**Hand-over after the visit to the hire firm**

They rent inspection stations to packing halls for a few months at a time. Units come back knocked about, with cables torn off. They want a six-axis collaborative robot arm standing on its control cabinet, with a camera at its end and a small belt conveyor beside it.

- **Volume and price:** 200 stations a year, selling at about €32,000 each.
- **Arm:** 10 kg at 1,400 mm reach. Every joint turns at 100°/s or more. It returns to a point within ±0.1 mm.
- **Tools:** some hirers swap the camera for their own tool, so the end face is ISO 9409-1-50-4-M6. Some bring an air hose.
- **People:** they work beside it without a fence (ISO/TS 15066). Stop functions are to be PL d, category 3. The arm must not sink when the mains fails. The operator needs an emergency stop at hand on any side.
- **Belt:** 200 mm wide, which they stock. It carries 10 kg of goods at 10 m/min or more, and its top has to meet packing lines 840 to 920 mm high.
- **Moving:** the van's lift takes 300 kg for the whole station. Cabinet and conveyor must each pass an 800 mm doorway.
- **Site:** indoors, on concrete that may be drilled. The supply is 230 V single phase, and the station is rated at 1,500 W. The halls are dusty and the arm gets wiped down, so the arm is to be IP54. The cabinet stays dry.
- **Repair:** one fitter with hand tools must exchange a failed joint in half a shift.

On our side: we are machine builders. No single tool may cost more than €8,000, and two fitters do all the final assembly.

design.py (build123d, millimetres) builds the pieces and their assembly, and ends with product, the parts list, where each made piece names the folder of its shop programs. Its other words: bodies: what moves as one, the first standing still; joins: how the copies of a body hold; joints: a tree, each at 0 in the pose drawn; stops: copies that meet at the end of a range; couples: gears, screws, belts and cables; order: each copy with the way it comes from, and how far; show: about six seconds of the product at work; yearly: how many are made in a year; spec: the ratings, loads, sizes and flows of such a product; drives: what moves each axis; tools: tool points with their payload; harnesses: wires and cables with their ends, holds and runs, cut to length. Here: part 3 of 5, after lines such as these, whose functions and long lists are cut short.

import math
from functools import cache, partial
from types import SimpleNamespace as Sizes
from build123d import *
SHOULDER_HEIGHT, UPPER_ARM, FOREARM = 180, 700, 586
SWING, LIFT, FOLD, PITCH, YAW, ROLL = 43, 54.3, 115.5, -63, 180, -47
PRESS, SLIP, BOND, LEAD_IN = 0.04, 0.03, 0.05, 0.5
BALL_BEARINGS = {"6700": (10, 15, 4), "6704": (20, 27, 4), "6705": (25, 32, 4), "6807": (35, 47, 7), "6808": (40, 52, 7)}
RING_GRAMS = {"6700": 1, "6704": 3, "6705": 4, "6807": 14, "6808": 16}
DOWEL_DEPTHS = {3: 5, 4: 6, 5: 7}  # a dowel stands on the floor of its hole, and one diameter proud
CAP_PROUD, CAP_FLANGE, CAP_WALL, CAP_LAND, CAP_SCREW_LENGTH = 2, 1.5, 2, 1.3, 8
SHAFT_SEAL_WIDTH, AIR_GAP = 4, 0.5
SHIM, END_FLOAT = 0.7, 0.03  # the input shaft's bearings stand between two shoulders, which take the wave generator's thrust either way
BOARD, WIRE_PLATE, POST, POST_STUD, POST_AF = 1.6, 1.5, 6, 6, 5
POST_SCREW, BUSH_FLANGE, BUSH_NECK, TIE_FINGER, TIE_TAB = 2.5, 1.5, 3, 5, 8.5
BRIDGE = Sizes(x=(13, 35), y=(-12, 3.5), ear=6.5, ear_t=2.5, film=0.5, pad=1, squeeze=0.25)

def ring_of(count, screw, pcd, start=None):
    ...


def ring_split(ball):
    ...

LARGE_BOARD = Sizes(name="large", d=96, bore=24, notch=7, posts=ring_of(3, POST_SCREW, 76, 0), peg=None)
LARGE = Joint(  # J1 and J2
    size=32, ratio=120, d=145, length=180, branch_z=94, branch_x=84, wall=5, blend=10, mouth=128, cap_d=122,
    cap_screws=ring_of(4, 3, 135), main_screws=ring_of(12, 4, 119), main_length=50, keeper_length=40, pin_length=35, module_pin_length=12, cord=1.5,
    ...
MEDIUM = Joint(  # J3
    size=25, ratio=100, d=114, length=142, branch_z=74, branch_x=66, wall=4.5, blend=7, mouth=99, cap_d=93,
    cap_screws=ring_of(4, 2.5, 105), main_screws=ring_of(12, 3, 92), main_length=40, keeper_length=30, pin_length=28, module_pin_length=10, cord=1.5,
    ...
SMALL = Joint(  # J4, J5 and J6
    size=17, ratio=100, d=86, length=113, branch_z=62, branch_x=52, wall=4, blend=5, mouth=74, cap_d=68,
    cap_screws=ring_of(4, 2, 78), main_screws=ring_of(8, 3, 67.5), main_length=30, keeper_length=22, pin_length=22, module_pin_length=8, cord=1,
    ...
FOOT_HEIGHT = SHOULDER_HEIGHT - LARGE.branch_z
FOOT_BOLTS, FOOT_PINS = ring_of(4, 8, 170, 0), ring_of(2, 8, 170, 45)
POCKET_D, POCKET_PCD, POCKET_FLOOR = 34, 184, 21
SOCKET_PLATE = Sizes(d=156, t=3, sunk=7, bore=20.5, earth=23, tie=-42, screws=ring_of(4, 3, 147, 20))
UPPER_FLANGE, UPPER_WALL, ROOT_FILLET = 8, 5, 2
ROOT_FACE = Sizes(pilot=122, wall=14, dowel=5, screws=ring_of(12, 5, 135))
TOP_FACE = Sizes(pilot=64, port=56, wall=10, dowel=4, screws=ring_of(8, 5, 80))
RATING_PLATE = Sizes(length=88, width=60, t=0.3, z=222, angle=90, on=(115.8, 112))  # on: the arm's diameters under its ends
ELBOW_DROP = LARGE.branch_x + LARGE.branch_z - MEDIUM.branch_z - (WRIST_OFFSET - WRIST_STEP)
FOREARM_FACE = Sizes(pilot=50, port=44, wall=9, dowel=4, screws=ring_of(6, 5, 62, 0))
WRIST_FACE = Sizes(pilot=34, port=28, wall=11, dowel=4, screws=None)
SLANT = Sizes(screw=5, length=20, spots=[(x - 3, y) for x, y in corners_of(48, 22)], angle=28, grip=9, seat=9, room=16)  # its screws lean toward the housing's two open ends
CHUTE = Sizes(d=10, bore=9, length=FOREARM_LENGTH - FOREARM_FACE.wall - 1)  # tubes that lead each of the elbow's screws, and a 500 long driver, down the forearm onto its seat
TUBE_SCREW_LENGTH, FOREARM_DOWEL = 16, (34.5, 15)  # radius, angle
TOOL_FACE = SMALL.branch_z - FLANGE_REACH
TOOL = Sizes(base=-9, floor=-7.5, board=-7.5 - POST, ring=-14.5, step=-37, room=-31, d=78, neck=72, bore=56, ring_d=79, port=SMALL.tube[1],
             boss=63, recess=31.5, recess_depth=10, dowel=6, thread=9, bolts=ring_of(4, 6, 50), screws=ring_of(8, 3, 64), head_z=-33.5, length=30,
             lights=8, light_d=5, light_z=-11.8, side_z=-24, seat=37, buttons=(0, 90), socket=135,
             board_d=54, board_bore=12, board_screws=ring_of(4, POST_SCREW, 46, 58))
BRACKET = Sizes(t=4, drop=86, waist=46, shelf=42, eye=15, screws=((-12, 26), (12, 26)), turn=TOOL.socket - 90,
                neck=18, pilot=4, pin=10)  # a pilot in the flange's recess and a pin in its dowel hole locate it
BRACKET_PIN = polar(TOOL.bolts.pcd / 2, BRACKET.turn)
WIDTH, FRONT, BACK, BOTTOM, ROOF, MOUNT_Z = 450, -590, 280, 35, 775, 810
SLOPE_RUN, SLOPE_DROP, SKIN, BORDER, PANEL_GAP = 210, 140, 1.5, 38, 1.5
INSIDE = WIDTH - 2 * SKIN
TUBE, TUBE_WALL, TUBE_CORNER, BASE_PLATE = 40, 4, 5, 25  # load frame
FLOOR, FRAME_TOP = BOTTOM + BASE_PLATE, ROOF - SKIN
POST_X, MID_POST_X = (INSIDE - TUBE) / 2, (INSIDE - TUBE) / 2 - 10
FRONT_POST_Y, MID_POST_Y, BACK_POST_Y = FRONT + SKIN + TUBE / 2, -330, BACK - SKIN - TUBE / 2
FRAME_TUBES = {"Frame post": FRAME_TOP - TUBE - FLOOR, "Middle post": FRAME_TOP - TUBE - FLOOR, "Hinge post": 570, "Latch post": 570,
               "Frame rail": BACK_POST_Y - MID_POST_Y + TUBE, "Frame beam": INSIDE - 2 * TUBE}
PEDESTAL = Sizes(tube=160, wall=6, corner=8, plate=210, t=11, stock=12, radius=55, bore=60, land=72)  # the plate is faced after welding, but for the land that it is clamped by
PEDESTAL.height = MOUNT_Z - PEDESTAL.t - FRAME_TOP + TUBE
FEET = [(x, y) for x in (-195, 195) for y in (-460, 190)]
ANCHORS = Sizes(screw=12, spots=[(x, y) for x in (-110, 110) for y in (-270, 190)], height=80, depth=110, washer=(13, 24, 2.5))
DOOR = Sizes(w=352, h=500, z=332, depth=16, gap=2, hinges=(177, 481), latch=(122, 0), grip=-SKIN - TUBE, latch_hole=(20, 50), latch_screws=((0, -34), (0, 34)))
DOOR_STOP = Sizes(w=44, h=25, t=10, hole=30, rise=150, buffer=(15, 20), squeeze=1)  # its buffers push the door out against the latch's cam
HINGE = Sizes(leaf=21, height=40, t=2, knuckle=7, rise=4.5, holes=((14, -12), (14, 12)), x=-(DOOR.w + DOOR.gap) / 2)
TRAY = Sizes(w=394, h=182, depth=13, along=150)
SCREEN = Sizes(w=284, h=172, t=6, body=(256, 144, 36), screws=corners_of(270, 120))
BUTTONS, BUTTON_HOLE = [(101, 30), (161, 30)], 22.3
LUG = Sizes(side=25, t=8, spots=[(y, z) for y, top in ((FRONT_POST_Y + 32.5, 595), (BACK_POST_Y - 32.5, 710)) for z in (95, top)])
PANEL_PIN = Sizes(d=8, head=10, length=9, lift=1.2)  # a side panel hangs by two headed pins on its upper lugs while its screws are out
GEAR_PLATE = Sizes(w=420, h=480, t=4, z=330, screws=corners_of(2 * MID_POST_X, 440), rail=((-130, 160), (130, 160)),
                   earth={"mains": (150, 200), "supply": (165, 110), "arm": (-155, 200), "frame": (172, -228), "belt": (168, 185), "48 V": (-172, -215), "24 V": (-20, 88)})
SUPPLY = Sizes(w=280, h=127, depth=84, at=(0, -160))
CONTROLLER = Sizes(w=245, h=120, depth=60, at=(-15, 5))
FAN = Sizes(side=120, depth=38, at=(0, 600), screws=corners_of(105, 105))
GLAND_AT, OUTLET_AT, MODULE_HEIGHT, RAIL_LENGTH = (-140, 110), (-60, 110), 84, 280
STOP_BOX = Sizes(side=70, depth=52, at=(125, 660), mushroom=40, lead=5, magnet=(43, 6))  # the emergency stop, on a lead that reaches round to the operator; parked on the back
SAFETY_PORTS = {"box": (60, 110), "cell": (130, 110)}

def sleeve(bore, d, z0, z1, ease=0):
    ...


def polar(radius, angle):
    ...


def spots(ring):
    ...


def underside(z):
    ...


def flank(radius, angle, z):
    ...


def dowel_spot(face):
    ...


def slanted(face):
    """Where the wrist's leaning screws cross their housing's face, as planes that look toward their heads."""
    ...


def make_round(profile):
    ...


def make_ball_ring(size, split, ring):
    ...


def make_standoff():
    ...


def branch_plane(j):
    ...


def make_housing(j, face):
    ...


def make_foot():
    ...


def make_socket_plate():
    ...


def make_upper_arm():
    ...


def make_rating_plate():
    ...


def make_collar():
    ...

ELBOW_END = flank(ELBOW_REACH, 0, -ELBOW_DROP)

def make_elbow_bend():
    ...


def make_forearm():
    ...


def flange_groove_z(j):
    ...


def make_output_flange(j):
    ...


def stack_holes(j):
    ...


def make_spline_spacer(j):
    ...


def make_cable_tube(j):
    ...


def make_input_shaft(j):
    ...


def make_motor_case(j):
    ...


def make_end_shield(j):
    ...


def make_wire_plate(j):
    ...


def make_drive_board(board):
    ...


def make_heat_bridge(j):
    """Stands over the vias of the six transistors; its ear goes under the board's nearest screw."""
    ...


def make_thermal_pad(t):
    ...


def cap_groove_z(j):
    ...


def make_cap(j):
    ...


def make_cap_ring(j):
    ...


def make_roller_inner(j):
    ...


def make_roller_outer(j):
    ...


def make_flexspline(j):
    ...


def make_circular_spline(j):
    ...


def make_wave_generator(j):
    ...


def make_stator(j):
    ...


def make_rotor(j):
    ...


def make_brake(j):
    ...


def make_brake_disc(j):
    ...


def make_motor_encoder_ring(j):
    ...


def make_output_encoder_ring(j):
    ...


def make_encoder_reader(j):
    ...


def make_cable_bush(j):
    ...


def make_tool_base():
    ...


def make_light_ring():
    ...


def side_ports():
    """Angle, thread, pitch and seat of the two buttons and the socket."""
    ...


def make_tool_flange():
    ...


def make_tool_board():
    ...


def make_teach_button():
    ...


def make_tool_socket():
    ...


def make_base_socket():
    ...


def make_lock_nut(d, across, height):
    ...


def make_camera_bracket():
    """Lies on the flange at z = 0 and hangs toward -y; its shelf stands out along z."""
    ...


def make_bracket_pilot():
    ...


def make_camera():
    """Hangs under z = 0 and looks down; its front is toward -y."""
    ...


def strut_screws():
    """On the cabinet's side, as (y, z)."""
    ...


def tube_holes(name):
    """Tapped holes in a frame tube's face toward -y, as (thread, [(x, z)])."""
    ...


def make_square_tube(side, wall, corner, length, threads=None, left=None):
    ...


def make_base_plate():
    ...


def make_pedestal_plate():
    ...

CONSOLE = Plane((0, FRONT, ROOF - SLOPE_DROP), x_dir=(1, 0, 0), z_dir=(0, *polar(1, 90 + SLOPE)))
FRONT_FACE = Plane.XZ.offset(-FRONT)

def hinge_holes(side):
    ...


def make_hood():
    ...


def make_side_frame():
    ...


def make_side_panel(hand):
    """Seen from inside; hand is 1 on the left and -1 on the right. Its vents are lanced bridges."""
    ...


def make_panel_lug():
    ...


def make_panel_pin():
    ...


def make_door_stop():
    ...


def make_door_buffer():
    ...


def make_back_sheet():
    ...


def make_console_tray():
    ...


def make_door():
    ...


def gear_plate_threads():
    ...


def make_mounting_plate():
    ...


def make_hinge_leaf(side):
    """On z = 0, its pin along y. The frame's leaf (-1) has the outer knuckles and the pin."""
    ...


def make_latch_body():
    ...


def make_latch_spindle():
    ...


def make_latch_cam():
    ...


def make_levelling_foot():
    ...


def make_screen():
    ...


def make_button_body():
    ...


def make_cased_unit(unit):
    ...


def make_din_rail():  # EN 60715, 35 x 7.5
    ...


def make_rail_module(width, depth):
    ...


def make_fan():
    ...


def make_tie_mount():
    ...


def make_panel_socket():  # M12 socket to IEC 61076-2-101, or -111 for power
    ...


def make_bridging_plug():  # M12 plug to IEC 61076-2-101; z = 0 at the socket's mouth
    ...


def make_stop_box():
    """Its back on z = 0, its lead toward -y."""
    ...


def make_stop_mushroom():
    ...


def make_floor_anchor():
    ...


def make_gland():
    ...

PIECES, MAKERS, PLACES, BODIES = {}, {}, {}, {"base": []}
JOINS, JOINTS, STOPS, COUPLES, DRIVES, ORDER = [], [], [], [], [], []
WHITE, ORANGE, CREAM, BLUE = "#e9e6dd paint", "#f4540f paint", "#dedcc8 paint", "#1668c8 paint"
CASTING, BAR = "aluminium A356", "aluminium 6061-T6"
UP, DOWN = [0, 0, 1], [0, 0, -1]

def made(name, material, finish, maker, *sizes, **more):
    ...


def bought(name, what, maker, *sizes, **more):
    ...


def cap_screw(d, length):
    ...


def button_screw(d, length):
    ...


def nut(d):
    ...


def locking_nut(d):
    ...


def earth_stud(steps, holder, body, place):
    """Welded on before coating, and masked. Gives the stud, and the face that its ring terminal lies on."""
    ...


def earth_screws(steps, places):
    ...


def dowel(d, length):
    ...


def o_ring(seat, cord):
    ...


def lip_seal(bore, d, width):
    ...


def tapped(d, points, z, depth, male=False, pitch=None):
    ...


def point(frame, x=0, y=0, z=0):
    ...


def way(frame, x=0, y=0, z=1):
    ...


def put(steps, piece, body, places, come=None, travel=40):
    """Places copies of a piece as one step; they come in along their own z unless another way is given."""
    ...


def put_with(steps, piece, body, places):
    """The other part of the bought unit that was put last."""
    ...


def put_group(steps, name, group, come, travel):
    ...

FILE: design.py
def join(how, names, *others):
    JOINS.extend([name, other, how] for name in (names if isinstance(names, list) else [names]) for other in others)


def screw_ring(steps, ring, length, body, frame, z, travel=None):
    """The arm's screws are tightened crosswise, with medium threadlocker."""
    return put(steps, cap_screw(ring.screw, length), body, [frame * Pos(x, y, z) for x, y in spots(ring)], travel=travel or length + 20)


def face_dowel(steps, face, body, frame, holder):
    depth = DOWEL_DEPTHS[face.dowel]
    join("press", put(steps, dowel(face.dowel, depth + face.dowel), body, frame * Pos(*dowel_spot(face), -depth)), holder)


def copies(piece):
    shape = MAKERS[piece]()
    return [place * shape for place in PLACES[piece]]


def aimed(origin, z_dir, x_dir):
    return Location(Plane(origin, x_dir=x_dir, z_dir=z_dir))


def over(frame, points, z=0):
    return [frame * Pos(x, y, z) for x, y in points]


X, Y, Z = Vector(1, 0, 0), Vector(0, 1, 0), Vector(0, 0, 1)
FLIP = Location(underside(0))
STEEL, SHEET = "mild steel S235", "steel DC01"
GEAR_AT = aimed((0, MID_POST_Y - TUBE / 2 - GEAR_PLATE.t, GEAR_PLATE.z), -Y, X)
BACK_AT = aimed((0, BACK, 0), -Y, X)
STOP_BOX_AT = BACK_AT * Pos(*STOP_BOX.at, -STOP_BOX.magnet[1]) * Rot(0, 180, 0)
SCREEN_AT = Location(CONSOLE) * Pos(0, TRAY.along, SKIN - TRAY.depth)
LEAD_OVER = {"mains": 100, "belt": 135, "arm": -110, "safety": 25}  # x at which each cable comes over the mounting plate's top edge
TIE_MOUNTS = {"mains floor": aimed((GLAND_AT[0], 60, FLOOR), Z, Y), "belt floor": aimed((OUTLET_AT[0], 60, FLOOR), Z, Y), "safety floor": aimed((95, 110, FLOOR), Z, Y),
              **{f"{name} plate": GEAR_AT * aimed((x, 175, -GEAR_PLATE.t), -Z, Y) for name, x in LEAD_OVER.items()},
              "right": GEAR_AT * aimed((170, 0, 0), Z, Y), "left": GEAR_AT * aimed((-180, 0, 0), Z, Y),
              "front": aimed((60, MID_POST_Y, FRAME_TOP - TUBE), -Z, Y), "back": aimed((100, -(PEDESTAL.tube + TUBE) / 2, FRAME_TOP - TUBE), -Z, Y)}
CONTACTOR = ("Contactor", "DC contactor 60 V 40 A, coil 24 V, with a mirror contact", 36, 100)
RAIL_MODULES = {  # from the right: piece, kind, width, depth
    "relay": ("Belt relay", "safety relay 24 V, two force-guided relays in series in both poles, 230 V 4 A with built-in fuses, and a feedback contact", 18, 115),
    "breaker": ("Circuit breaker", "two-pole circuit breaker C10, 230 V, with twin terminals", 36, 80),
    "logic": ("Logic supply", "rail power supply 230 V to 24 V 5 A", 40, 110),
    "safety": ("Safety controller", "safety controller 24 V, category 3 PL d, 16 inputs, a signal output and 4 timed outputs of 0.5 A, short-circuit proof", 45, 115),
    "contactor 1": CONTACTOR, "contactor 2": CONTACTOR,
    "fuse": ("Drive fuse", "electronic fuse with soft start, 48 V 12 A, 20 A for 2 s", 18, 70),
    "chopper": ("Braking chopper", "braking chopper with resistor, on at 54 V, 1.5 kW for 0.5 s, 50 W without end", 40, 110)}


def module_x(name):
    widths = [module[2] for module in RAIL_MODULES.values()]
    k = list(RAIL_MODULES).index(name)
    return RAIL_LENGTH / 2 - 2 - sum(widths[:k]) - k - widths[k] / 2


def frame_tube(name):
    left = [(z - FLOOR, y - FRONT_POST_Y) for y, z in strut_screws()] if name == "Hinge post" else None
    return made(name, STEEL, CREAM, make_square_tube, TUBE, TUBE_WALL, TUBE_CORNER, FRAME_TUBES[name], tube_holes(name), left)

def build_cabinet():
    cab, sides, beam_z = Sizes(), (-1, 1), FRAME_TOP - TUBE / 2

    # Load frame and skin, MAG welded
    floor = put(ORDER, made("Base plate", STEEL, CREAM, make_base_plate), "base", Pos(0, 0, BOTTOM))
    back_posts = put(ORDER, frame_tube("Frame post"), "base", [Pos(s * POST_X, BACK_POST_Y, FLOOR) for s in sides])
    mid_posts = put(ORDER, frame_tube("Middle post"), "base", [Pos(s * MID_POST_X, MID_POST_Y, FLOOR) for s in sides])
    front_posts = [put(ORDER, frame_tube(name), "base", Pos(s * POST_X, FRONT_POST_Y, FLOOR)) for s, name in zip(sides, ("Hinge post", "Latch post"))]
    join("weld", back_posts + mid_posts + front_posts, floor)
    cab.frame_stud = earth_stud(ORDER, mid_posts[1], "base", aimed((MID_POST_X, MID_POST_Y - TUBE / 2, FLOOR + 16), -Y, -X))
    cab.side_studs = [earth_stud(ORDER, post, "base", aimed((s * (POST_X - 5), FRONT_POST_Y + TUBE / 2, FLOOR + 100), Y, Z)) for s, post in zip(sides, front_posts)]
    cab.post_stud = earth_stud(ORDER, front_posts[0], "base", aimed((TUBE / 2 - POST_X, FRONT_POST_Y + 8, DOOR.z - 70), X, Z))
    stop, stops = DOOR_STOP, []
    for z in (DOOR.z - stop.rise, DOOR.z + stop.rise):
        stops.append(aimed((POST_X - TUBE / 2, FRONT + SKIN + stop.buffer[1] - stop.squeeze, z), -Y, X))
        join("weld", put(ORDER, made("Door stop", STEEL, CREAM, make_door_stop), "base", stops[-1] * Pos(0, 0, -stop.t)), front_posts[1])
    rails = put(ORDER, frame_tube("Frame rail"), "base", [aimed((s * POST_X, MID_POST_Y - TUBE / 2, beam_z), Y, X) for s in sides], UP)
    cradle = (PEDESTAL.tube + TUBE) / 2
    beams = put(ORDER, frame_tube("Frame beam"), "base", [aimed((TUBE / 2 - POST_X, y, beam_z), X, Y) for y in (MID_POST_Y, -cradle, cradle, BACK_POST_Y)], UP, 60)
    join("weld", beams, *rails)
    for k, s in enumerate(sides):
        join("weld", rails[k], back_posts[k], mid_posts[k])
        lugs = put(ORDER, made("Panel lug", STEEL, CREAM, make_panel_lug), "base", [aimed((s * (INSIDE / 2 - LUG.t), y, z), X * s, Y) for y, z in LUG.spots])
        join("weld", lugs[:2], front_posts[k])
        join("weld", lugs[2:], back_posts[k])
    hood = put(ORDER, made("Hood", SHEET, CREAM, make_hood), "base", Location(), travel=760)
    join("weld", hood, floor, *rails, *front_posts)

    # The pedestal is welded on the bench, with a 5 fillet all round inside the tube, and only then faced, tapped and reamed.
    # It drops through the hood, and its lower end is welded to the two beams from inside the cabinet
    p, pedestal_set = PEDESTAL, []
    top = put(pedestal_set, made("Pedestal plate", STEEL, CREAM, make_pedestal_plate), "base", Pos(0, 0, MOUNT_Z - p.t))
    pedestal = put(pedestal_set, made("Pedestal tube", STEEL, CREAM, make_square_tube, p.tube, p.wall, p.corner, p.height), "base", Pos(0, 0, FRAME_TOP - TUBE), DOWN)
    join("weld", pedestal, top, *beams[1:3])
    put_group(ORDER, "pedestal", pedestal_set, UP, 80)
    join("weld", put(ORDER, made("Console tray", SHEET, CREAM, make_console_tray), "base", SCREEN_AT * Pos(0, 0, -SKIN)), hood)
    back = put(ORDER, made("Back sheet", SHEET, CREAM, make_back_sheet), "base", BACK_AT, list(Y))
    join("weld", back, floor, *back_posts)
    for k, s in enumerate(sides):
        frame = put(ORDER, made("Side frame", SHEET, CREAM, make_side_frame), "base", aimed((s * (WIDTH - SKIN) / 2 - SKIN / 2, 0, 0), X, Y), list(X * s))
        join("weld", frame, hood, floor, rails[k])

    foot = "levelling foot M16, 94 across, with damping pad"
    put(ORDER, bought("Levelling foot", foot, make_levelling_foot, material="steel", finish="chrome", threads=tapped(16, [(0, 0)], 75, 43, True)), "base", over(Location(), FEET), DOWN, 60)
    put_with(ORDER, bought("Foot pad", foot, make_round, sleeve(0, 92, 0, 9, 2), material="rubber", finish="#f2600f rubber"), "base", over(Location(), FEET))
    put(ORDER, nut(16), "base", over(Location(), FEET, FLOOR))
    ORDER[-1:] = [{"put": [name], "path": [[0, 0, 60], [math.copysign(120, x), 0, 0]]} for name, (x, _) in zip(ORDER[-1]["put"], FEET)]

    # Electrics
    gear, grey = [], dict(material="plastic", finish="light grey plastic")
    cab.plate = put(gear, made("Mounting plate", STEEL, "zinc steel", make_mounting_plate), "base", GEAR_AT * Pos(0, 0, -GEAR_PLATE.t))
    cab.supply = put(gear, bought("Drive supply", "enclosed power supply 230 V to 48 V 32 A", make_cased_unit, SUPPLY, material="aluminium", finish="aluminium", grams=3000), "base", GEAR_AT * Pos(*SUPPLY.at))
    cab.controller = put(gear, bought("Controller", "robot control computer 24 V 30 W, CAN FD, Ethernet, 16 + 16 I/O, two watchdog outputs", make_cased_unit, CONTROLLER, material="aluminium", finish="dark grey paint", grams=1900), "base", GEAR_AT * Pos(*CONTROLLER.at))
    rail = put(gear, bought("DIN rail", f"top-hat rail EN 60715 35 x 7.5 x {RAIL_LENGTH}", make_din_rail, material="steel", finish="zinc steel"), "base", GEAR_AT * Pos(0, GEAR_PLATE.rail[0][1]))
    put(gear, button_screw(4, 6), "base", over(GEAR_AT, gear_plate_threads()[:8], 2) + over(GEAR_AT, GEAR_PLATE.rail, 1))
    cab.earth = dict(zip(GEAR_PLATE.earth, earth_screws(gear, over(GEAR_AT, GEAR_PLATE.earth.values()))))
    ORDER.extend([{"group": "electrics", "steps": gear}, {"put": ["@electrics"], "path": [[0, -20, 0], [WIDTH + 20, 0, 0]]}])
    cab.modules = {name: put(ORDER, bought(piece, what, make_rail_module, w, depth, grams=round(w * depth / 11, -1), **grey), "base", GEAR_AT * Pos(module_x(name), GEAR_PLATE.rail[0][1]), travel=300)
                   for name, (piece, what, w, depth) in RAIL_MODULES.items()}
    join("snap", list(cab.modules.values()), rail)
    put(ORDER, button_screw(4, 8), "base", over(GEAR_AT, GEAR_PLATE.screws))
    ORDER[-1] = {"put": ORDER[-1]["put"], "path": [[0, -140, 0], [WIDTH + 20, 0, 0]]}
    fan_at = BACK_AT * Pos(*FAN.at, SKIN)
    cab.fan = put(ORDER, bought("Fan", "fan 120 x 38, 24 V 5 W", make_fan, material="plastic", finish="black plastic"), "base", fan_at)
    ORDER[-1] = {"put": [cab.fan], "path": [[0, -80, 0], [WIDTH, 0, 0]]}
    put(ORDER, cap_screw(4, 45), "base", over(fan_at * FLIP, FAN.screws, SKIN), travel=60)
    put(ORDER, locking_nut(4), "base", over(fan_at, FAN.screws, FAN.depth))
    ORDER[-1] = {"put": ORDER[-1]["put"], "path": [[0, -80, 0], [WIDTH, 0, 0]]}
    cab.gland = put(ORDER, bought("Cable gland", "GLAND M16", make_gland), "base", BACK_AT * Pos(*GLAND_AT) * FLIP)
    cab.outlet = put(ORDER, bought("Belt outlet", "M12 power panel socket, S-coded, 2 poles and earth, 630 V 16 A", make_panel_socket, material="brass", finish="nickel", grams=25,
                                   threads=tapped(16, [(0, 0)], 0, 10, True, 1.5)), "base", BACK_AT * Pos(*OUTLET_AT) * FLIP)
    signal = dict(material="brass", finish="nickel", grams=20, threads=tapped(16, [(0, 0)], 0, 10, True, 1.5) + tapped(12, [(0, 0)], 14, 10, pitch=1))
    cab.ports = {name: put(ORDER, bought(piece, f"M12 panel socket, A-coded, {poles} poles, 2 A", make_panel_socket, **signal), "base", BACK_AT * Pos(*SAFETY_PORTS[name]) * FLIP)
                 for name, piece, poles in (("box", "Emergency stop socket", 4), ("cell", "Cell safety socket", 8))}
    for s, pair in zip(sides, ((GLAND_AT, OUTLET_AT), SAFETY_PORTS.values())):
        put(ORDER, bought("Lock nut M16", "lock nut M16 x 1.5", make_lock_nut, 16, 22, 5, threads=tapped(16, [(0, 0)], 5, 5, pitch=1.5), **grey), "base", over(BACK_AT, pair, SKIN))
        ORDER[-1] = {"put": ORDER[-1]["put"], "path": [[0, -120, 0], [s * WIDTH / 2, 0, 0]]}
    put(ORDER, bought("Bridging plug", "M12 bridging plug, 8 poles, linked in pairs", make_bridging_plug, material="plastic", finish="black plastic", threads=tapped(12, [(0, 0)], 0, 9, True, 1)),
        "base", BACK_AT * Pos(*SAFETY_PORTS["cell"], -14) * FLIP)
    what = "emergency stop box, latching mushroom 40, turn to release, two positively opening normally closed contacts, 24 V 3 A"
    box_set = []
    cab.stop_box = put(box_set, bought("Emergency stop box", what, make_stop_box, material="plastic", finish="#f2c400 plastic", grams=220), "base", STOP_BOX_AT)
    put_with(box_set, bought("Emergency stop mushroom", what, make_stop_mushroom, material="plastic", finish="#b3121c plastic"), "base", STOP_BOX_AT)
    magnet = put(box_set, bought("Pot magnet", "neodymium pot magnet {} x {}, 85 N".format(*STOP_BOX.magnet), make_round, sleeve(0, STOP_BOX.magnet[0], 0, STOP_BOX.magnet[1], LEAD_IN),
                                 material="steel", finish="nickel"), "base", STOP_BOX_AT * FLIP)
    join("glue", magnet, cab.stop_box)
    put_group(ORDER, "stop box", box_set, way(STOP_BOX_AT), 40)
    join("magnet", magnet, back)

    # Console
    cab.screen = put(ORDER, bought("Touch screen", "panel computer with 12 inch touch screen, 24 V 25 W", make_screen, material="glass", finish="#08090b plastic", grams=1700,
                                   threads=tapped(4, SCREEN.screws, 5.2, 5.2)), "base", SCREEN_AT, travel=60)
    put(ORDER, button_screw(4, 6), "base", over(SCREEN_AT * FLIP, SCREEN.screws, SKIN))
    ORDER[-1:] = [{"put": [name], "path": [list(CONSOLE.z_dir * -50), [math.copysign(150, x), 0, 0]]} for name, (x, _) in zip(ORDER[-1]["put"], SCREEN.screws)]
    cab.buttons = []
    for spot, (name, contact, colour) in zip(BUTTONS, (("Start", "normally open", "#0b8a4a plastic"), ("Stop", "two positively opening normally closed contacts", "#b3121c plastic"))):
        at, what = Location(CONSOLE) * Pos(*spot), f"push button 22 mm, {contact}, 24 V 3 A"
        cab.buttons.append(put(ORDER, bought(f"{name} button", what, make_button_body, material="zinc", finish="chrome", grams=45, threads=tapped(22, [(0, 0)], 0, 14, True, 1)), "base", at, travel=60))
        put_with(ORDER, bought(f"{name} button cap", what, make_round, sleeve(0, 22.8, 6, 11, 0.8), material="plastic", finish=colour), "base", at)
        put(ORDER, bought("Lock nut M22", "lock nut M22 x 1", make_lock_nut, 22, 26, 4, threads=tapped(22, [(0, 0)], 4, 4, pitch=1), **grey), "base", at * FLIP * Pos(0, 0, SKIN))
        ORDER[-1] = {"put": ORDER[-1]["put"], "path": [list(CONSOLE.z_dir * -60), [0, 0, -150], [0, -150, 0]]}

    cab.fitted, cab.mounts = ORDER[-1]["put"][0], {}
    mount = bought("Tie mount", "self-adhesive cable tie mount 20 x 20", make_tie_mount, material="PA6", finish="white plastic")
    for (name, place), holder in zip(TIE_MOUNTS.items(), (*[floor] * 3, *[cab.plate] * 6, *beams[:2])):
        cab.mounts[name] = put([], mount, "base", place)
        ORDER.insert(-1, {"put": [cab.mounts[name]], "path": [[(130 if holder == cab.plate else 60) * v for v in way(place)], [WIDTH, 150 * (holder in beams), 0]]})
        join("glue", cab.mounts[name], holder)

    # Door
    door_set, face, steel = [], Location(FRONT_FACE), dict(material="stainless steel", finish="stainless steel")
    latch_at, hinges = face * Pos(DOOR.latch[0], DOOR.z), over(face, [(HINGE.x, z) for z in DOOR.hinges])
    put(ORDER, bought("Door buffer", "rubber buffer 15 x 20 with a stud M4 x 10", make_door_buffer, material="rubber", finish="black rubber", threads=tapped(4, [(0, 0)], 0, stop.t, True)),
        "base", [place * Pos(-stop.hole, 0) for place in stops], travel=60)
    cab.door = put(door_set, made("Door", SHEET, BLUE, make_door), "door", aimed((0, FRONT, DOOR.z), Y, X))
    cab.door_stud = earth_stud(door_set, cab.door, "door", aimed((HINGE.x + 35, FRONT + SKIN, DOOR.z + 90), Y, -Z))
    latch = "flush cabinet latch with keyed quarter-turn cam"
    body = put(door_set, bought("Latch body", latch, make_latch_body, material="zinc", finish="white paint", threads=tapped(4, DOOR.latch_screws, 5, 5)), "door", latch_at)
    cam = put_with(door_set, bought("Latch spindle", latch, make_latch_spindle, material="steel", finish="chrome", threads=tapped(4, [(0, 0)], DOOR.grip + 7, 10)), "latch", latch_at * Pos(0, -17))
    put(door_set, button_screw(4, 6), "door", over(latch_at * FLIP, DOOR.latch_screws, SKIN))
    hinge = "butt hinge 40 x 42, stainless"
    put(door_set, bought("Hinge door leaf", hinge, make_hinge_leaf, 1, **steel), "door", hinges)
    put_with(door_set, bought("Hinge frame leaf", hinge, make_hinge_leaf, -1, **steel), "base", hinges)
    put(door_set, button_screw(4, 8), "door", over(face, hinge_holes(1), HINGE.t))
    put(door_set, nut(4), "door", [place * FLIP for place in over(face, hinge_holes(1), -SKIN)])
    put_group(ORDER, "door", door_set, list(-Y), 80)
    put(ORDER, button_screw(4, 8), "base", over(face, hinge_holes(-1), HINGE.t))
    for piece, place in ((bought("Latch cam", latch, make_latch_cam, material="steel", finish="zinc steel"), Location()), (button_screw(4, 8), Location(underside(DOOR.grip - 3)))):
        ORDER.append({"put": [put([], piece, "latch", latch_at * Pos(0, -17) * place)], "path": [[0, 40, 0], [200, 0, 0]]})

    # On site: the rods are bonded into the floor by a template, and the cabinet is lowered over them with its side panels off
    a = ANCHORS
    anchor = bought("Floor anchor", f"resin anchor rod M{a.screw} for concrete, set {a.depth} deep", make_floor_anchor, material="steel", finish="zinc steel", threads=tapped(a.screw, [(0, 0)], a.height, a.height, True))
    washer = bought("Washer M12", "ISO7089 M12", make_round, sleeve(*a.washer[:2], 0, a.washer[2]))
    for k, spot in enumerate(a.spots, 1):
        rod = []
        put(rod, anchor, "base", Pos(*spot))
        put(rod, nut(a.screw), "base", Pos(*spot, BOTTOM - a.washer[2]) * FLIP, UP, a.height)
        put(rod, washer, "base", Pos(*spot, BOTTOM) * FLIP, UP, a.height)
        put_group(ORDER, f"anchor {k}", rod, DOWN, a.height)
        for piece, z in ((washer, FLOOR), (nut(a.screw), FLOOR + a.washer[2])):
            ORDER.append({"put": [put([], piece, "base", Pos(*spot, z))], "path": [[0, 0, 150], [math.copysign(WIDTH / 2, spot[0]), 0, 0]]})

    cab.panel_studs = []
    for s, name in zip(sides, ("Left panel", "Right panel")):
        panel_set = []
        cover = put(panel_set, made(name, SHEET, BLUE, make_side_panel, -s), "base", aimed((s * WIDTH / 2, 0, 0), X * -s, Y * -s))
        cab.panel_studs.append(earth_stud(panel_set, cover, "base", aimed((s * INSIDE / 2, -500, 100), X * -s, Y)))
        hangers = [aimed((s * INSIDE / 2, y, z + (LUG.side + PANEL_PIN.d) / 2), X * -s, Y) for y, z in LUG.spots[1::2]]
        join("weld", cover, *put(panel_set, bought("Panel pin", "headed weld pin 8 x 11", make_panel_pin, material="steel", finish=BLUE), "base", hangers))
        ORDER.extend([{"group": name.lower(), "steps": panel_set}, {"put": [f"@{name.lower()}"], "path": [[0, 0, PANEL_PIN.lift], [s * 40, 0, 0]]}])
        put(ORDER, button_screw(5, 8), "base", [aimed((s * WIDTH / 2, y, z), X * s, Y) for y, z in LUG.spots])
    JOINTS.append({"name": "door", "type": "hinge", "on": "base", "moves": "door", "at": [HINGE.x, FRONT - HINGE.rise, DOOR.hinges[0]], "axis": DOWN, "range": [0, 160],
                   "after": {"latch": 90}, "holds_by": "hand"})  # it opens as far as the conveyor
    JOINTS.append({"name": "latch", "type": "hinge", "on": "door", "moves": "latch", "at": point(latch_at, 0, -17), "axis": list(-Y), "range": [0, 90], "holds_by": [body, cam]})
    return cab


CABINET = build_cabinet()


# ---- The arm's frames: each joint's housing, and the face that its output drives ----
def branch(j):
    return Location(branch_plane(j))


FOOT_AT = Pos(0, 0, MOUNT_Z)
FOOT_TIE = FOOT_AT * aimed((SOCKET_PLATE.tie, 0, SOCKET_PLATE.sunk), Z, Y)
J1_OUT = FOOT_AT * Pos(0, 0, FOOT_HEIGHT)
J1_AT = J1_OUT * Rot(0, 0, 90 + SWING)
J2_OUT = J1_AT * branch(LARGE)
J2_AT = J2_OUT * Rot(0, 0, LIFT - 90)
UPPER_AT = J2_AT * branch(LARGE)
J3_AT = J2_AT * Pos(UPPER_ARM, 0, LARGE.branch_z - MEDIUM.branch_z) * Rot(0, 0, 180)
J3_OUT = J3_AT * Rot(0, 0, 180 - FOLD)
FOREARM_AT = J3_OUT * Location(ELBOW_END)
ELBOW_TIE = J3_OUT * aimed((MEDIUM.face.port / 2 + 11, 0, -MEDIUM.face.wall), -Z, X)
J4_AT = J3_OUT * Pos(FOREARM, 0, SMALL.branch_z - ELBOW_DROP) * Rot(0, 180, 0)
J4_OUT = J4_AT * Rot(0, 0, PITCH)
J5_AT = J4_OUT * branch(SMALL).inverse()
J5_OUT = J5_AT * Rot(0, 0, YAW)
J6_AT = J5_OUT * branch(SMALL).inverse()
J6_OUT = J6_AT * Rot(0, 0, ROLL)

J1 = Sizes(name="J1", j=LARGE, at=J1_AT, out=J1_OUT, housing="shoulder", driven="base", on="base", range=[-175 - SWING, 175 - SWING])
J2 = Sizes(name="J2", j=LARGE, at=J2_AT, out=J2_OUT, housing="upper arm", driven="shoulder", on="shoulder", range=[-85 - LIFT, 265 - LIFT])
J3 = Sizes(name="J3", j=MEDIUM, at=J3_AT, out=J3_OUT, housing="upper arm", driven="forearm", on="upper arm", range=[FOLD - 160, FOLD + 160])
J4 = Sizes(name="J4", j=SMALL, at=J4_AT, out=J4_OUT, housing="forearm", driven="wrist 1", on="forearm", range=[-175 - PITCH, 175 - PITCH])
J5 = Sizes(name="J5", j=SMALL, at=J5_AT, out=J5_OUT, housing="wrist 1", driven="wrist 2", on="wrist 1", range=[-350, 0])
J6 = Sizes(name="J6", j=SMALL, at=J6_AT, out=J6_OUT, housing="wrist 2", driven="tool", on="wrist 2", range=[-175 - ROLL, 175 - ROLL])
AXES = [J1, J2, J3, J4, J5, J6]


def reducer_part(j, part, maker, grams):
    return bought(f"{part} {j.size}", f"strain wave reducer, hollow cup set with a flanged spline to drawing, size {j.size}, {j.ratio}:1", maker, j, material="alloy steel", finish="steel", grams=j.grams[grams])


def ball_rings(name):
    size = bore, d, width = BALL_BEARINGS[name]
    return [bought(f"Bearing {name} {ring}", f"deep groove ball bearing {name}-2RS, {bore} x {d} x {width}", make_ball_ring, size, ring_split(size), ring,
                   material="bearing steel", finish="steel", grams=RING_GRAMS[name]) for ring in ("inner", "outer")]


def cable_bush(j):
    return bought(f"Cable grommet {j.size}", f"slit rubber grommet, hole {j.tube[1]}, cable {j.bundle}", make_cable_bush, j, material="rubber", finish="black rubber")


def fit_output(steps, axis, link):
    """Output flange, cable tube, crossed roller bearing and flexspline, on the link that the joint drives."""
    j, at, body, flange_set = axis.j, axis.out, axis.driven, []
    face_dowel(steps, j.face, body, at, link)
    flange = put(flange_set, made(f"Output flange {j.size}", "steel C45", "blackened steel", make_output_flange, j), body, at)
    axis.tube = put(flange_set, made(f"Cable tube {j.size}", "stainless steel 304", "stainless steel", make_cable_tube, j), body, at)
    put(flange_set, o_ring(j.roller[0], j.cord), body, at * Pos(0, 0, flange_groove_z(j)), travel=j.length)
    join("press", axis.tube, flange)
    put_group(steps, f"{axis.name} output", flange_set, way(at), 40)
    bearing, bearing_set = "crossed roller bearing {} x {} x {} to drawing, with mounting holes and its own lip seal".format(*j.roller), []
    put(bearing_set, bought(f"Roller bearing inner {j.size}", bearing, make_roller_inner, j, material="bearing steel", finish="steel", grams=j.grams["inner"]), body, at)
    outer = put_with(bearing_set, bought(f"Roller bearing outer {j.size}", bearing, make_roller_outer, j, material="bearing steel", finish="steel", grams=j.grams["outer"],
                                         threads=tapped(j.main_screws.screw, stack_holes(j), j.roller_top, 10)), axis.housing, axis.at)
    pin = j.main_screws.screw  # one dowel clocks spacer, circular spline and motor case on the outer ring
    join("press", put(bearing_set, dowel(pin, j.pin_length), axis.housing, axis.at * Pos(*j.stack_pin, j.roller_top - DOWEL_DEPTHS[pin])), outer)
    put_group(steps, f"{axis.name} bearing", bearing_set, way(at), j.length)
    screw_ring(steps, j.face.screws, j.face_length, body, at, j.roller_top)
    axis.flexspline = put(steps, reducer_part(j, "Flexspline", make_flexspline, "flexspline"), body, at, travel=j.length)
    screw_ring(steps, j.boss_screws, j.boss_length, body, at, j.hub_top + j.boss, j.length)


def fit_drive(steps, axis):
    """Spacer, circular spline, motor cartridge and encoders close the module. It is run in, and its encoders and brake are set, on the bench."""
    j, at, body, spun = axis.j, axis.at, axis.housing, f"{axis.name} rotor"
    back, front, rotor_set, cartridge = way(at), way(at, z=-1), [], []
    height = lambda z: at * Pos(0, 0, z)

    motor = f"frameless servo motor {j.stator[0]} x {j.stator[2]}, 48 V, {j.motor_rating}"
    shaft = put(rotor_set, made(f"Input shaft {j.size}", "alloy steel 42CrMo4", "steel", make_input_shaft, j), spun, at)
    rotor = put(rotor_set, bought(f"Rotor {j.size}", motor, make_rotor, j, material="steel", finish="nickel", grams=j.grams["rotor"]), spun, at, travel=j.length)
    join("glue", rotor, shaft)
    join("press", put(rotor_set, lip_seal(j.tube[0], *j.tube_seal), spun, height(j.nose_z + 0.5), front), shaft)
    inner, outer = ball_rings(j.tube_ball)  # carries the cable tube under the output encoder's ring
    seat = Pos(0, 0, j.shaft_end - BALL_BEARINGS[j.tube_ball][2])
    join("press", put(rotor_set, outer, spun, at * seat), shaft)
    put_with(rotor_set, inner, axis.driven, axis.out * seat)
    inner, outer = ball_rings(j.ball_name)
    races = []
    for z, come in ((j.front_ball, front), (j.rear_ball, back)):
        join("press", put(rotor_set, inner, spun, height(z), come, 60), shaft)
        races.append(put_with(rotor_set, outer, body, height(z)))

    case = put(cartridge, made(f"Motor case {j.size}", BAR, "aluminium", make_motor_case, j), body, at)
    join("press", put(cartridge, lip_seal(j.ball[0], j.shaft_seal, SHAFT_SEAL_WIDTH), body, height(j.seal_floor - SHAFT_SEAL_WIDTH), front), case)
    axis.stator = put(cartridge, bought(f"Stator {j.size}", motor, make_stator, j, material="steel", finish="copper", grams=j.grams["stator"]), body, at, travel=70)
    join("glue", axis.stator, case)
    put_group(cartridge, f"{axis.name} rotor set", rotor_set, back, j.length)
    join("glue", races[0], case)  # slides in, on retaining compound
    shim = sleeve(j.ball_split + 0.5, j.ball[1] - 0.5, 0, SHIM)
    put(cartridge, bought(f"Shim {j.ball_name}", f"steel shim ring for a {j.ball[1]} bore, picked for {END_FLOAT} of end float", make_round, shim, material="steel", finish="steel"),
        body, height(j.rear_ball + j.ball[2]), travel=60)
    put(cartridge, made(f"End shield {j.size}", BAR, "aluminium", make_end_shield, j), body, at, travel=60)
    brake = f"spring-applied hollow-shaft brake 48 V {j.brake_rating}"
    axis.brake = put(cartridge, bought(f"Brake {j.size}", brake, make_brake, j, material="steel", finish="zinc steel", grams=j.grams["brake"],
                                       threads=tapped(POST_SCREW, spots(j.board.posts), j.brake_top, POST_STUD + 1)), body, at, travel=60)
    join("press", put_with(cartridge, bought(f"Brake disc {j.size}", brake, make_brake_disc, j, material="steel", finish="blackened steel", grams=j.grams["disc"]), spun, at), shaft)
    screw_ring(cartridge, j.case_screws, j.case_length, body, at, j.brake_top)
    generator = put(cartridge, reducer_part(j, "Wave generator", make_wave_generator, "generator"), spun, at, front)
    join("press", generator, shaft)

    put(steps, made(f"Spline spacer {j.size}", BAR, "aluminium", make_spline_spacer, j), body, at, travel=j.length)  # the stack's faces take flange sealant
    put(steps, reducer_part(j, "Circular spline", make_circular_spline, "spline"), body, at, travel=j.length)
    put_group(steps, f"{axis.name} cartridge", cartridge, back, j.length)
    put(steps, cap_screw(j.main_screws.screw, j.keeper_length), body, over(at, j.keepers, j.flange_top), travel=j.length)
    join("press", put(steps, dowel(j.main_screws.screw, j.module_pin_length), body, at * Pos(*j.module_pin, j.spline_top), travel=j.length), case)

    # Both magnet rings are bonded for good: they and their reader stay on the module when it leaves its housing
    encoder = f"dual absolute magnetic ring encoder, 17 bit motor and 20 bit output, size {j.size}, 5 V"
    join("glue", put(steps, bought(f"Motor encoder ring {j.size}", encoder, make_motor_encoder_ring, j, material="steel", finish="blackened steel"), spun, at, travel=60), shaft)
    join("glue", put(steps, bought(f"Output encoder ring {j.size}", encoder, make_output_encoder_ring, j, material="steel", finish="blackened steel"), axis.driven, axis.out, travel=60), axis.tube)
    standoff = bought("Hex standoff", "hexagon standoff M2.5 x 6, male and female", make_standoff, material="brass", finish="brass",
                      threads=tapped(POST_SCREW, [(0, 0)], 0, POST_STUD, male=True) + tapped(POST_SCREW, [(0, 0)], POST, POST - 1.5))
    posts = lambda z: [at * Pos(x, y, z) for x, y in spots(j.board.posts)]
    put(steps, standoff, body, posts(j.brake_top), travel=60)
    axis.reader = put(steps, bought(f"Encoder reader {j.size}", encoder, make_encoder_reader, j, material="FR4", finish="#17602f plastic"), body, height(j.brake_top + POST), travel=60)
    axis.plate = put(steps, made(f"Wire plate {j.size}", "aluminium 5052-H32", "aluminium", make_wire_plate, j), body, height(j.plate_z), travel=60)
    axis.cap_bush = put(steps, cable_bush(j), body, height(j.plate_z + WIRE_PLATE), travel=60)
    join("press", axis.cap_bush, axis.plate)
    put(steps, standoff, body, posts(j.plate_z + WIRE_PLATE), travel=60)

    moves = axis.driven if axis.on == body else body
    JOINTS.append({"name": axis.name, "type": "hinge", "on": axis.on, "moves": moves, "at": point(at), "axis": back, "range": [round(v, 1) for v in axis.range]})
    JOINTS.append({"name": spun, "type": "hinge", "on": body, "moves": spun, "at": point(at, z=j.stack_z), "axis": back})
    COUPLES.append({"follows": spun, "drive": axis.name, "ratio": j.ratio if moves == body else -j.ratio, "between": [generator, axis.flexspline], "unit": True})
    DRIVES.append({"joint": axis.name, "by": [axis.stator, rotor], "rated": j.rated, "peak": j.peak, "speed": j.speed, "brake": True})


def fit_module(steps, axis):
    """The shut module has gone into its housing from the output end; one ring of screws, from the cap side, draws it against the web. The board follows.
    Two links part the same way: cap, board, these screws."""
    j, at, body = axis.j, axis.at, axis.housing
    axis.seated = screw_ring(steps, j.main_screws, j.main_length, body, at, j.web_top, j.length)[-1]
    axis.board = put(steps, made(f"Drive board {j.board.name}", "FR4", "#17602f plastic", make_drive_board, j.board), body, at * Pos(0, 0, j.board_z), travel=60)
    top, posts = at * Pos(0, 0, j.board_z + BOARD), spots(j.board.posts)
    if j.board is LARGE_BOARD:
        b, post, bridge_set, soft = BRIDGE, posts.pop(0), [], dict(material="silicone", finish="light grey rubber")
        bridge = put(bridge_set, made(f"Heat bridge {j.size}", BAR, "aluminium", make_heat_bridge, j), body, top * Pos(0, 0, b.film))
        film = put(bridge_set, bought("Insulating pad", f"self-adhesive glass-reinforced thermal pad {b.film}, 3 W/mK, 4 kV", make_thermal_pad, b.film, **soft), body, top, way(at, z=-1))
        pad = put(bridge_set, bought("Gap pad", f"soft thermal gap pad {b.pad + b.squeeze}, 3 W/mK", make_thermal_pad, b.pad + b.squeeze, **soft), body, top * Pos(0, 0, b.film + j.bridge))
        join("glue", [film, pad], bridge)
        join("glue", film, axis.board)
        put(steps, bought("Washer M2.5", "ISO7089 M2.5", make_round, sleeve(2.7, 6, 0, b.film)), body, top * Pos(*post))
        put_group(steps, f"{axis.name} heat bridge", bridge_set, way(at), 60)
        put(steps, cap_screw(POST_SCREW, 8), body, top * Pos(*post, b.film + b.ear_t), travel=60)
    axis.fitted = put(steps, cap_screw(POST_SCREW, 5), body, over(top, posts), travel=60)[-1]


def fit_cap(steps, axis):
    j, at, body, cap = axis.j, axis.at, axis.housing, []
    put(cap, made(f"Cap {j.size}", BAR, WHITE, make_cap, j), body, at)
    put(cap, o_ring(j.mouth - 0.1, j.cord), body, at * Pos(0, 0, cap_groove_z(j)), way(at, z=-1))
    put_group(steps, f"{axis.name} cap", cap, way(at), 40)
    put(steps, made(f"Cap ring {j.size}", BAR, ORANGE, make_cap_ring, j), body, at)
    screw_ring(steps, j.cap_screws, CAP_SCREW_LENGTH, body, at, j.cap_floor + CAP_FLANGE + CAP_LAND)

def build_arm():
    arm, foot_set, upper_set, fore_set = Sizes(), [], [], []
    housing = lambda name, j, face: made(name, CASTING, WHITE, make_housing, j, face)

    # Foot, with the arm's socket looking down into the pedestal
    under = FOOT_AT * Location(underside(SOCKET_PLATE.sunk))
    foot = put(foot_set, made("Foot", CASTING, WHITE, make_foot), "base", FOOT_AT)
    socket_set, socket_at = [], FOOT_AT * Pos(0, 0, SOCKET_PLATE.sunk - SOCKET_PLATE.t)
    plate = put(socket_set, made("Socket plate", "aluminium 5052-H32", "aluminium", make_socket_plate), "base", under)
    arm.foot_mount = put(socket_set, "Tie mount", "base", FOOT_TIE)
    join("glue", arm.foot_mount, plate)
    arm.socket = put(socket_set, bought("Base socket", "M23 panel socket, 9 poles, 28 A", make_base_socket, material="brass", finish="nickel", grams=60,
                                        threads=tapped(20, [(0, 0)], 10, 10, True, 1.5)), "base", socket_at, DOWN)
    put(socket_set, bought("Lock nut M20", "lock nut M20 x 1.5", make_lock_nut, 20, 24, 4, material="brass", finish="nickel", threads=tapped(20, [(0, 0)], 4, 4, pitch=1.5)),
        "base", socket_at * Pos(0, 0, SOCKET_PLATE.t))
    arm.earth = earth_screws(socket_set, [socket_at * Pos(SOCKET_PLATE.earth, 0, SOCKET_PLATE.t)])
    put(socket_set, nut(4), "base", socket_at * Pos(SOCKET_PLATE.earth, 0) * FLIP)
    put_group(foot_set, "base socket", socket_set, DOWN, 40)
    screw_ring(foot_set, SOCKET_PLATE.screws, 8, "base", under, SOCKET_PLATE.t)
    join("press", put(ORDER, dowel(FOOT_PINS.screw, 20), "base", [FOOT_AT * Pos(x, -y, -10) for x, y in spots(FOOT_PINS)]), "Pedestal plate-1")
    fit_output(foot_set, J1, foot)
    fit_drive(foot_set, J1)
    put_group(ORDER, "foot", foot_set, UP, 60)
    screw_ring(ORDER, FOOT_BOLTS, 30, "base", FOOT_AT, POCKET_FLOOR, 110)

    # Each joint is built as a module on the casting that it drives. At base and shoulder the next housing goes over it
    base_set = []
    base = put(base_set, housing("Base housing", LARGE, LARGE.face), "shoulder", J1_AT)
    fit_output(base_set, J2, base)
    fit_drive(base_set, J2)
    put_group(ORDER, "shoulder", base_set, UP, 200)
    fit_module(ORDER, J1)
    shoulder = put(ORDER, housing("Shoulder housing", LARGE, ROOT_FACE), "upper arm", J2_AT, travel=200)
    fit_module(ORDER, J2)

    # Upper arm: its elbow end is screwed from inside with a long driver, its root from outside under the collar
    elbow = put(upper_set, housing("Elbow housing", MEDIUM, TOP_FACE), "upper arm", J3_AT)
    face_dowel(upper_set, TOP_FACE, "upper arm", J3_AT * branch(MEDIUM), elbow)
    arm.upper = put(upper_set, made("Upper arm", CASTING, WHITE, make_upper_arm), "upper arm", UPPER_AT, way(UPPER_AT, z=-1))
    screw_ring(upper_set, TOP_FACE.screws, 20, "upper arm", J3_AT * branch(MEDIUM), TOP_FACE.wall, UPPER_ARM)
    label = bought("Rating plate", f"self-adhesive aluminium rating plate {RATING_PLATE.length} x {RATING_PLATE.width}", make_rating_plate, material="aluminium", finish="aluminium")
    join("glue", put(upper_set, label, "upper arm", UPPER_AT, way(UPPER_AT, *polar(1, RATING_PLATE.angle), 0)), arm.upper)
    face_dowel(ORDER, ROOT_FACE, "upper arm", UPPER_AT, shoulder)
    put_group(ORDER, "upper arm", upper_set, way(UPPER_AT), 40)
    for x, y in spots(ROOT_FACE.screws):
        screw = put([], cap_screw(ROOT_FACE.screws.screw, 20), "upper arm", UPPER_AT * Pos(x, y, UPPER_FLANGE))
        ORDER.append({"put": [screw], "path": [[40 * v for v in way(UPPER_AT)], [200 * v for v in way(UPPER_AT, x, y, 60)]]})
    join("press", put(ORDER, made("Collar band", "rubber EPDM", "#7d828c rubber", make_collar), "upper arm", UPPER_AT), arm.upper)
    ORDER[-1] = {"put": ORDER[-1]["put"], "in_place": "opened"}  # a closed ring: stretched over the root flange beforehand, and drawn down over the screws now

    # Forearm and wrist: each link brings the module of the joint that drives it
    bend = put(fore_set, made("Elbow bend", CASTING, WHITE, make_elbow_bend), "forearm", J3_OUT)
    arm.elbow_mount = put(fore_set, "Tie mount", "forearm", ELBOW_TIE)
    fore_set[-1] = {"put": [arm.elbow_mount], "path": [[run * v for v in way(ELBOW_TIE, *toward)] for run, toward in ((5, Z), (35, -X), (50, -Z))]}
    join("glue", arm.elbow_mount, bend)
    face_dowel(fore_set, FOREARM_FACE, "forearm", FOREARM_AT, bend)
    tube_set = []  # the chutes are bonded at both ends, centred on pins through the screws' holes
    arm.forearm = put(tube_set, made("Forearm", CASTING, WHITE, make_forearm), "forearm", FOREARM_AT)
    chute = made("Screw chute", "aluminium 6063-T6", "aluminium", make_round, sleeve(CHUTE.bore, CHUTE.d, 0, CHUTE.length))
    join("glue", put(tube_set, chute, "forearm", over(FOREARM_AT, spots(FOREARM_FACE.screws), FOREARM_FACE.wall), travel=FOREARM), arm.forearm)
    put_group(fore_set, "forearm tube", tube_set, way(FOREARM_AT), 40)
    screw_ring(fore_set, FOREARM_FACE.screws, TUBE_SCREW_LENGTH, "forearm", FOREARM_AT, FOREARM_FACE.wall, FOREARM)
    wrist_set, wrist_face = [], J4_AT * branch(SMALL)
    wrist = put(wrist_set, housing("Forearm housing", SMALL, WRIST_FACE), "forearm", J4_AT)
    face_dowel(wrist_set, WRIST_FACE, "forearm", wrist_face, wrist)
    put_group(fore_set, "forearm housing", wrist_set, way(FOREARM_AT), 40)
    for plane in slanted(Plane(wrist_face)):  # straight in through the housing's open ends
        put(fore_set, cap_screw(SLANT.screw, SLANT.length), "forearm", Location(plane.offset(SLANT.grip)), travel=1.5 * SMALL.length)
    fit_output(fore_set, J3, bend)
    fit_drive(fore_set, J3)
    put_group(ORDER, "forearm", fore_set, way(J3_AT, z=-1), MEDIUM.length)
    fit_module(ORDER, J3)
    wrist_housing = housing("Wrist housing", SMALL, SMALL.face)
    for axis, piece, place in ((J4, wrist_housing, J5_AT), (J5, wrist_housing, J6_AT), (J6, made("Tool base", BAR, "anodised aluminium", make_tool_base), J6_OUT)):
        link_set = []
        link = put(link_set, piece, axis.driven, place)
        fit_output(link_set, axis, link)
        fit_drive(link_set, axis)
        if axis is J6:  # grips the bus on the turning side, so that no twist reaches the tool board's plug
            arm.bush = put(link_set, cable_bush(SMALL), "tool", J6_OUT * Location(underside(TOOL.floor)))
            join("press", arm.bush, link)
        put_group(ORDER, axis.driven, link_set, way(axis.at, z=-1), SMALL.length)
        fit_module(ORDER, axis)

    # Tool end
    outward, flange_set = J6_OUT * Location(underside(0)), []
    put(ORDER, "Hex standoff", "tool", over(outward, spots(TOOL.board_screws), -TOOL.floor))
    arm.board = put(ORDER, made("Tool board", "FR4", "#17602f plastic", make_tool_board), "tool", outward * Pos(0, 0, -TOOL.board))
    arm.fitted = screw_ring(ORDER, TOOL.board_screws, 5, "tool", outward, BOARD - TOOL.board)[-1]
    arm.flange = put(flange_set, made("Tool flange", BAR, "anodised aluminium", make_tool_flange), "tool", J6_OUT)
    button = bought("Teach button", "sealed flush push button M12, 24 V 0.1 A", make_teach_button, material="stainless steel", finish="stainless steel", grams=6, threads=tapped(12, [(0, 0)], 0, 10, True, 0.75))
    socket = bought("Tool socket", "M8 flush panel socket, 6 poles, 1.5 A", make_tool_socket, material="brass", finish="nickel", grams=5,
                    threads=tapped(10, [(0, 0)], 0, 10, True, 0.75) + tapped(8, [(0, 0)], 1.5, 7.5, pitch=1))
    arm.ports = [J6_OUT * Location(flank(TOOL.seat, angle, TOOL.side_z)) for angle, *_ in side_ports()]
    arm.fittings = [put(flange_set, piece, "tool", place) for piece, place in zip((button, button, socket), arm.ports)]
    join("glue", put(flange_set, made("Light ring", "acrylic", "#bfeedd plastic", make_light_ring), "tool", J6_OUT), arm.flange)  # clear silicone seals the lamps' holes
    put_group(ORDER, "tool flange", flange_set, way(outward), 50)
    screw_ring(ORDER, TOOL.screws, TOOL.length, "tool", outward, -TOOL.head_z, 60)
    for axis in AXES:
        fit_cap(ORDER, axis)

    # Camera
    bracket_at, camera_set = J6_OUT * Rot(0, 0, BRACKET.turn) * Location(underside(TOOL_FACE)), []
    arm.camera_at = bracket_at * Pos(0, -BRACKET.drop, BRACKET.screws[0][1]) * Rot(-90, 0, 0)
    camera_screws = [(x, 0) for x, _ in BRACKET.screws]
    bracket = put(camera_set, made("Camera bracket", "stainless steel 304", "stainless steel", make_camera_bracket), "tool", bracket_at)
    for piece, place in ((made("Bracket pilot", "stainless steel 303", "stainless steel", make_bracket_pilot), Location()), (dowel(TOOL.dowel, BRACKET.pin), Pos(*BRACKET_PIN, BRACKET.t - BRACKET.pin))):
        join("press", put(camera_set, piece, "tool", bracket_at * place, way(bracket_at, z=-1)), bracket)
    arm.camera = put(camera_set, bought("Camera", "smart depth camera 24 V 5 W with its own image processor, results by RS-485, set-up by USB", make_camera, material="aluminium", finish="black paint", grams=170, threads=tapped(4, camera_screws, 0, 8)),
                     "tool", arm.camera_at, way(arm.camera_at, z=-1))
    put(camera_set, button_screw(4, 10), "tool", [arm.camera_at * Pos(x, y, BRACKET.t) for x, y in camera_screws])
    put_group(ORDER, "camera", camera_set, way(bracket_at), 40)
    screw_ring(ORDER, ring_of(2, 6, TOOL.bolts.pcd, 90), 10, "tool", bracket_at, BRACKET.t)
    return arm


ARM = build_arm()
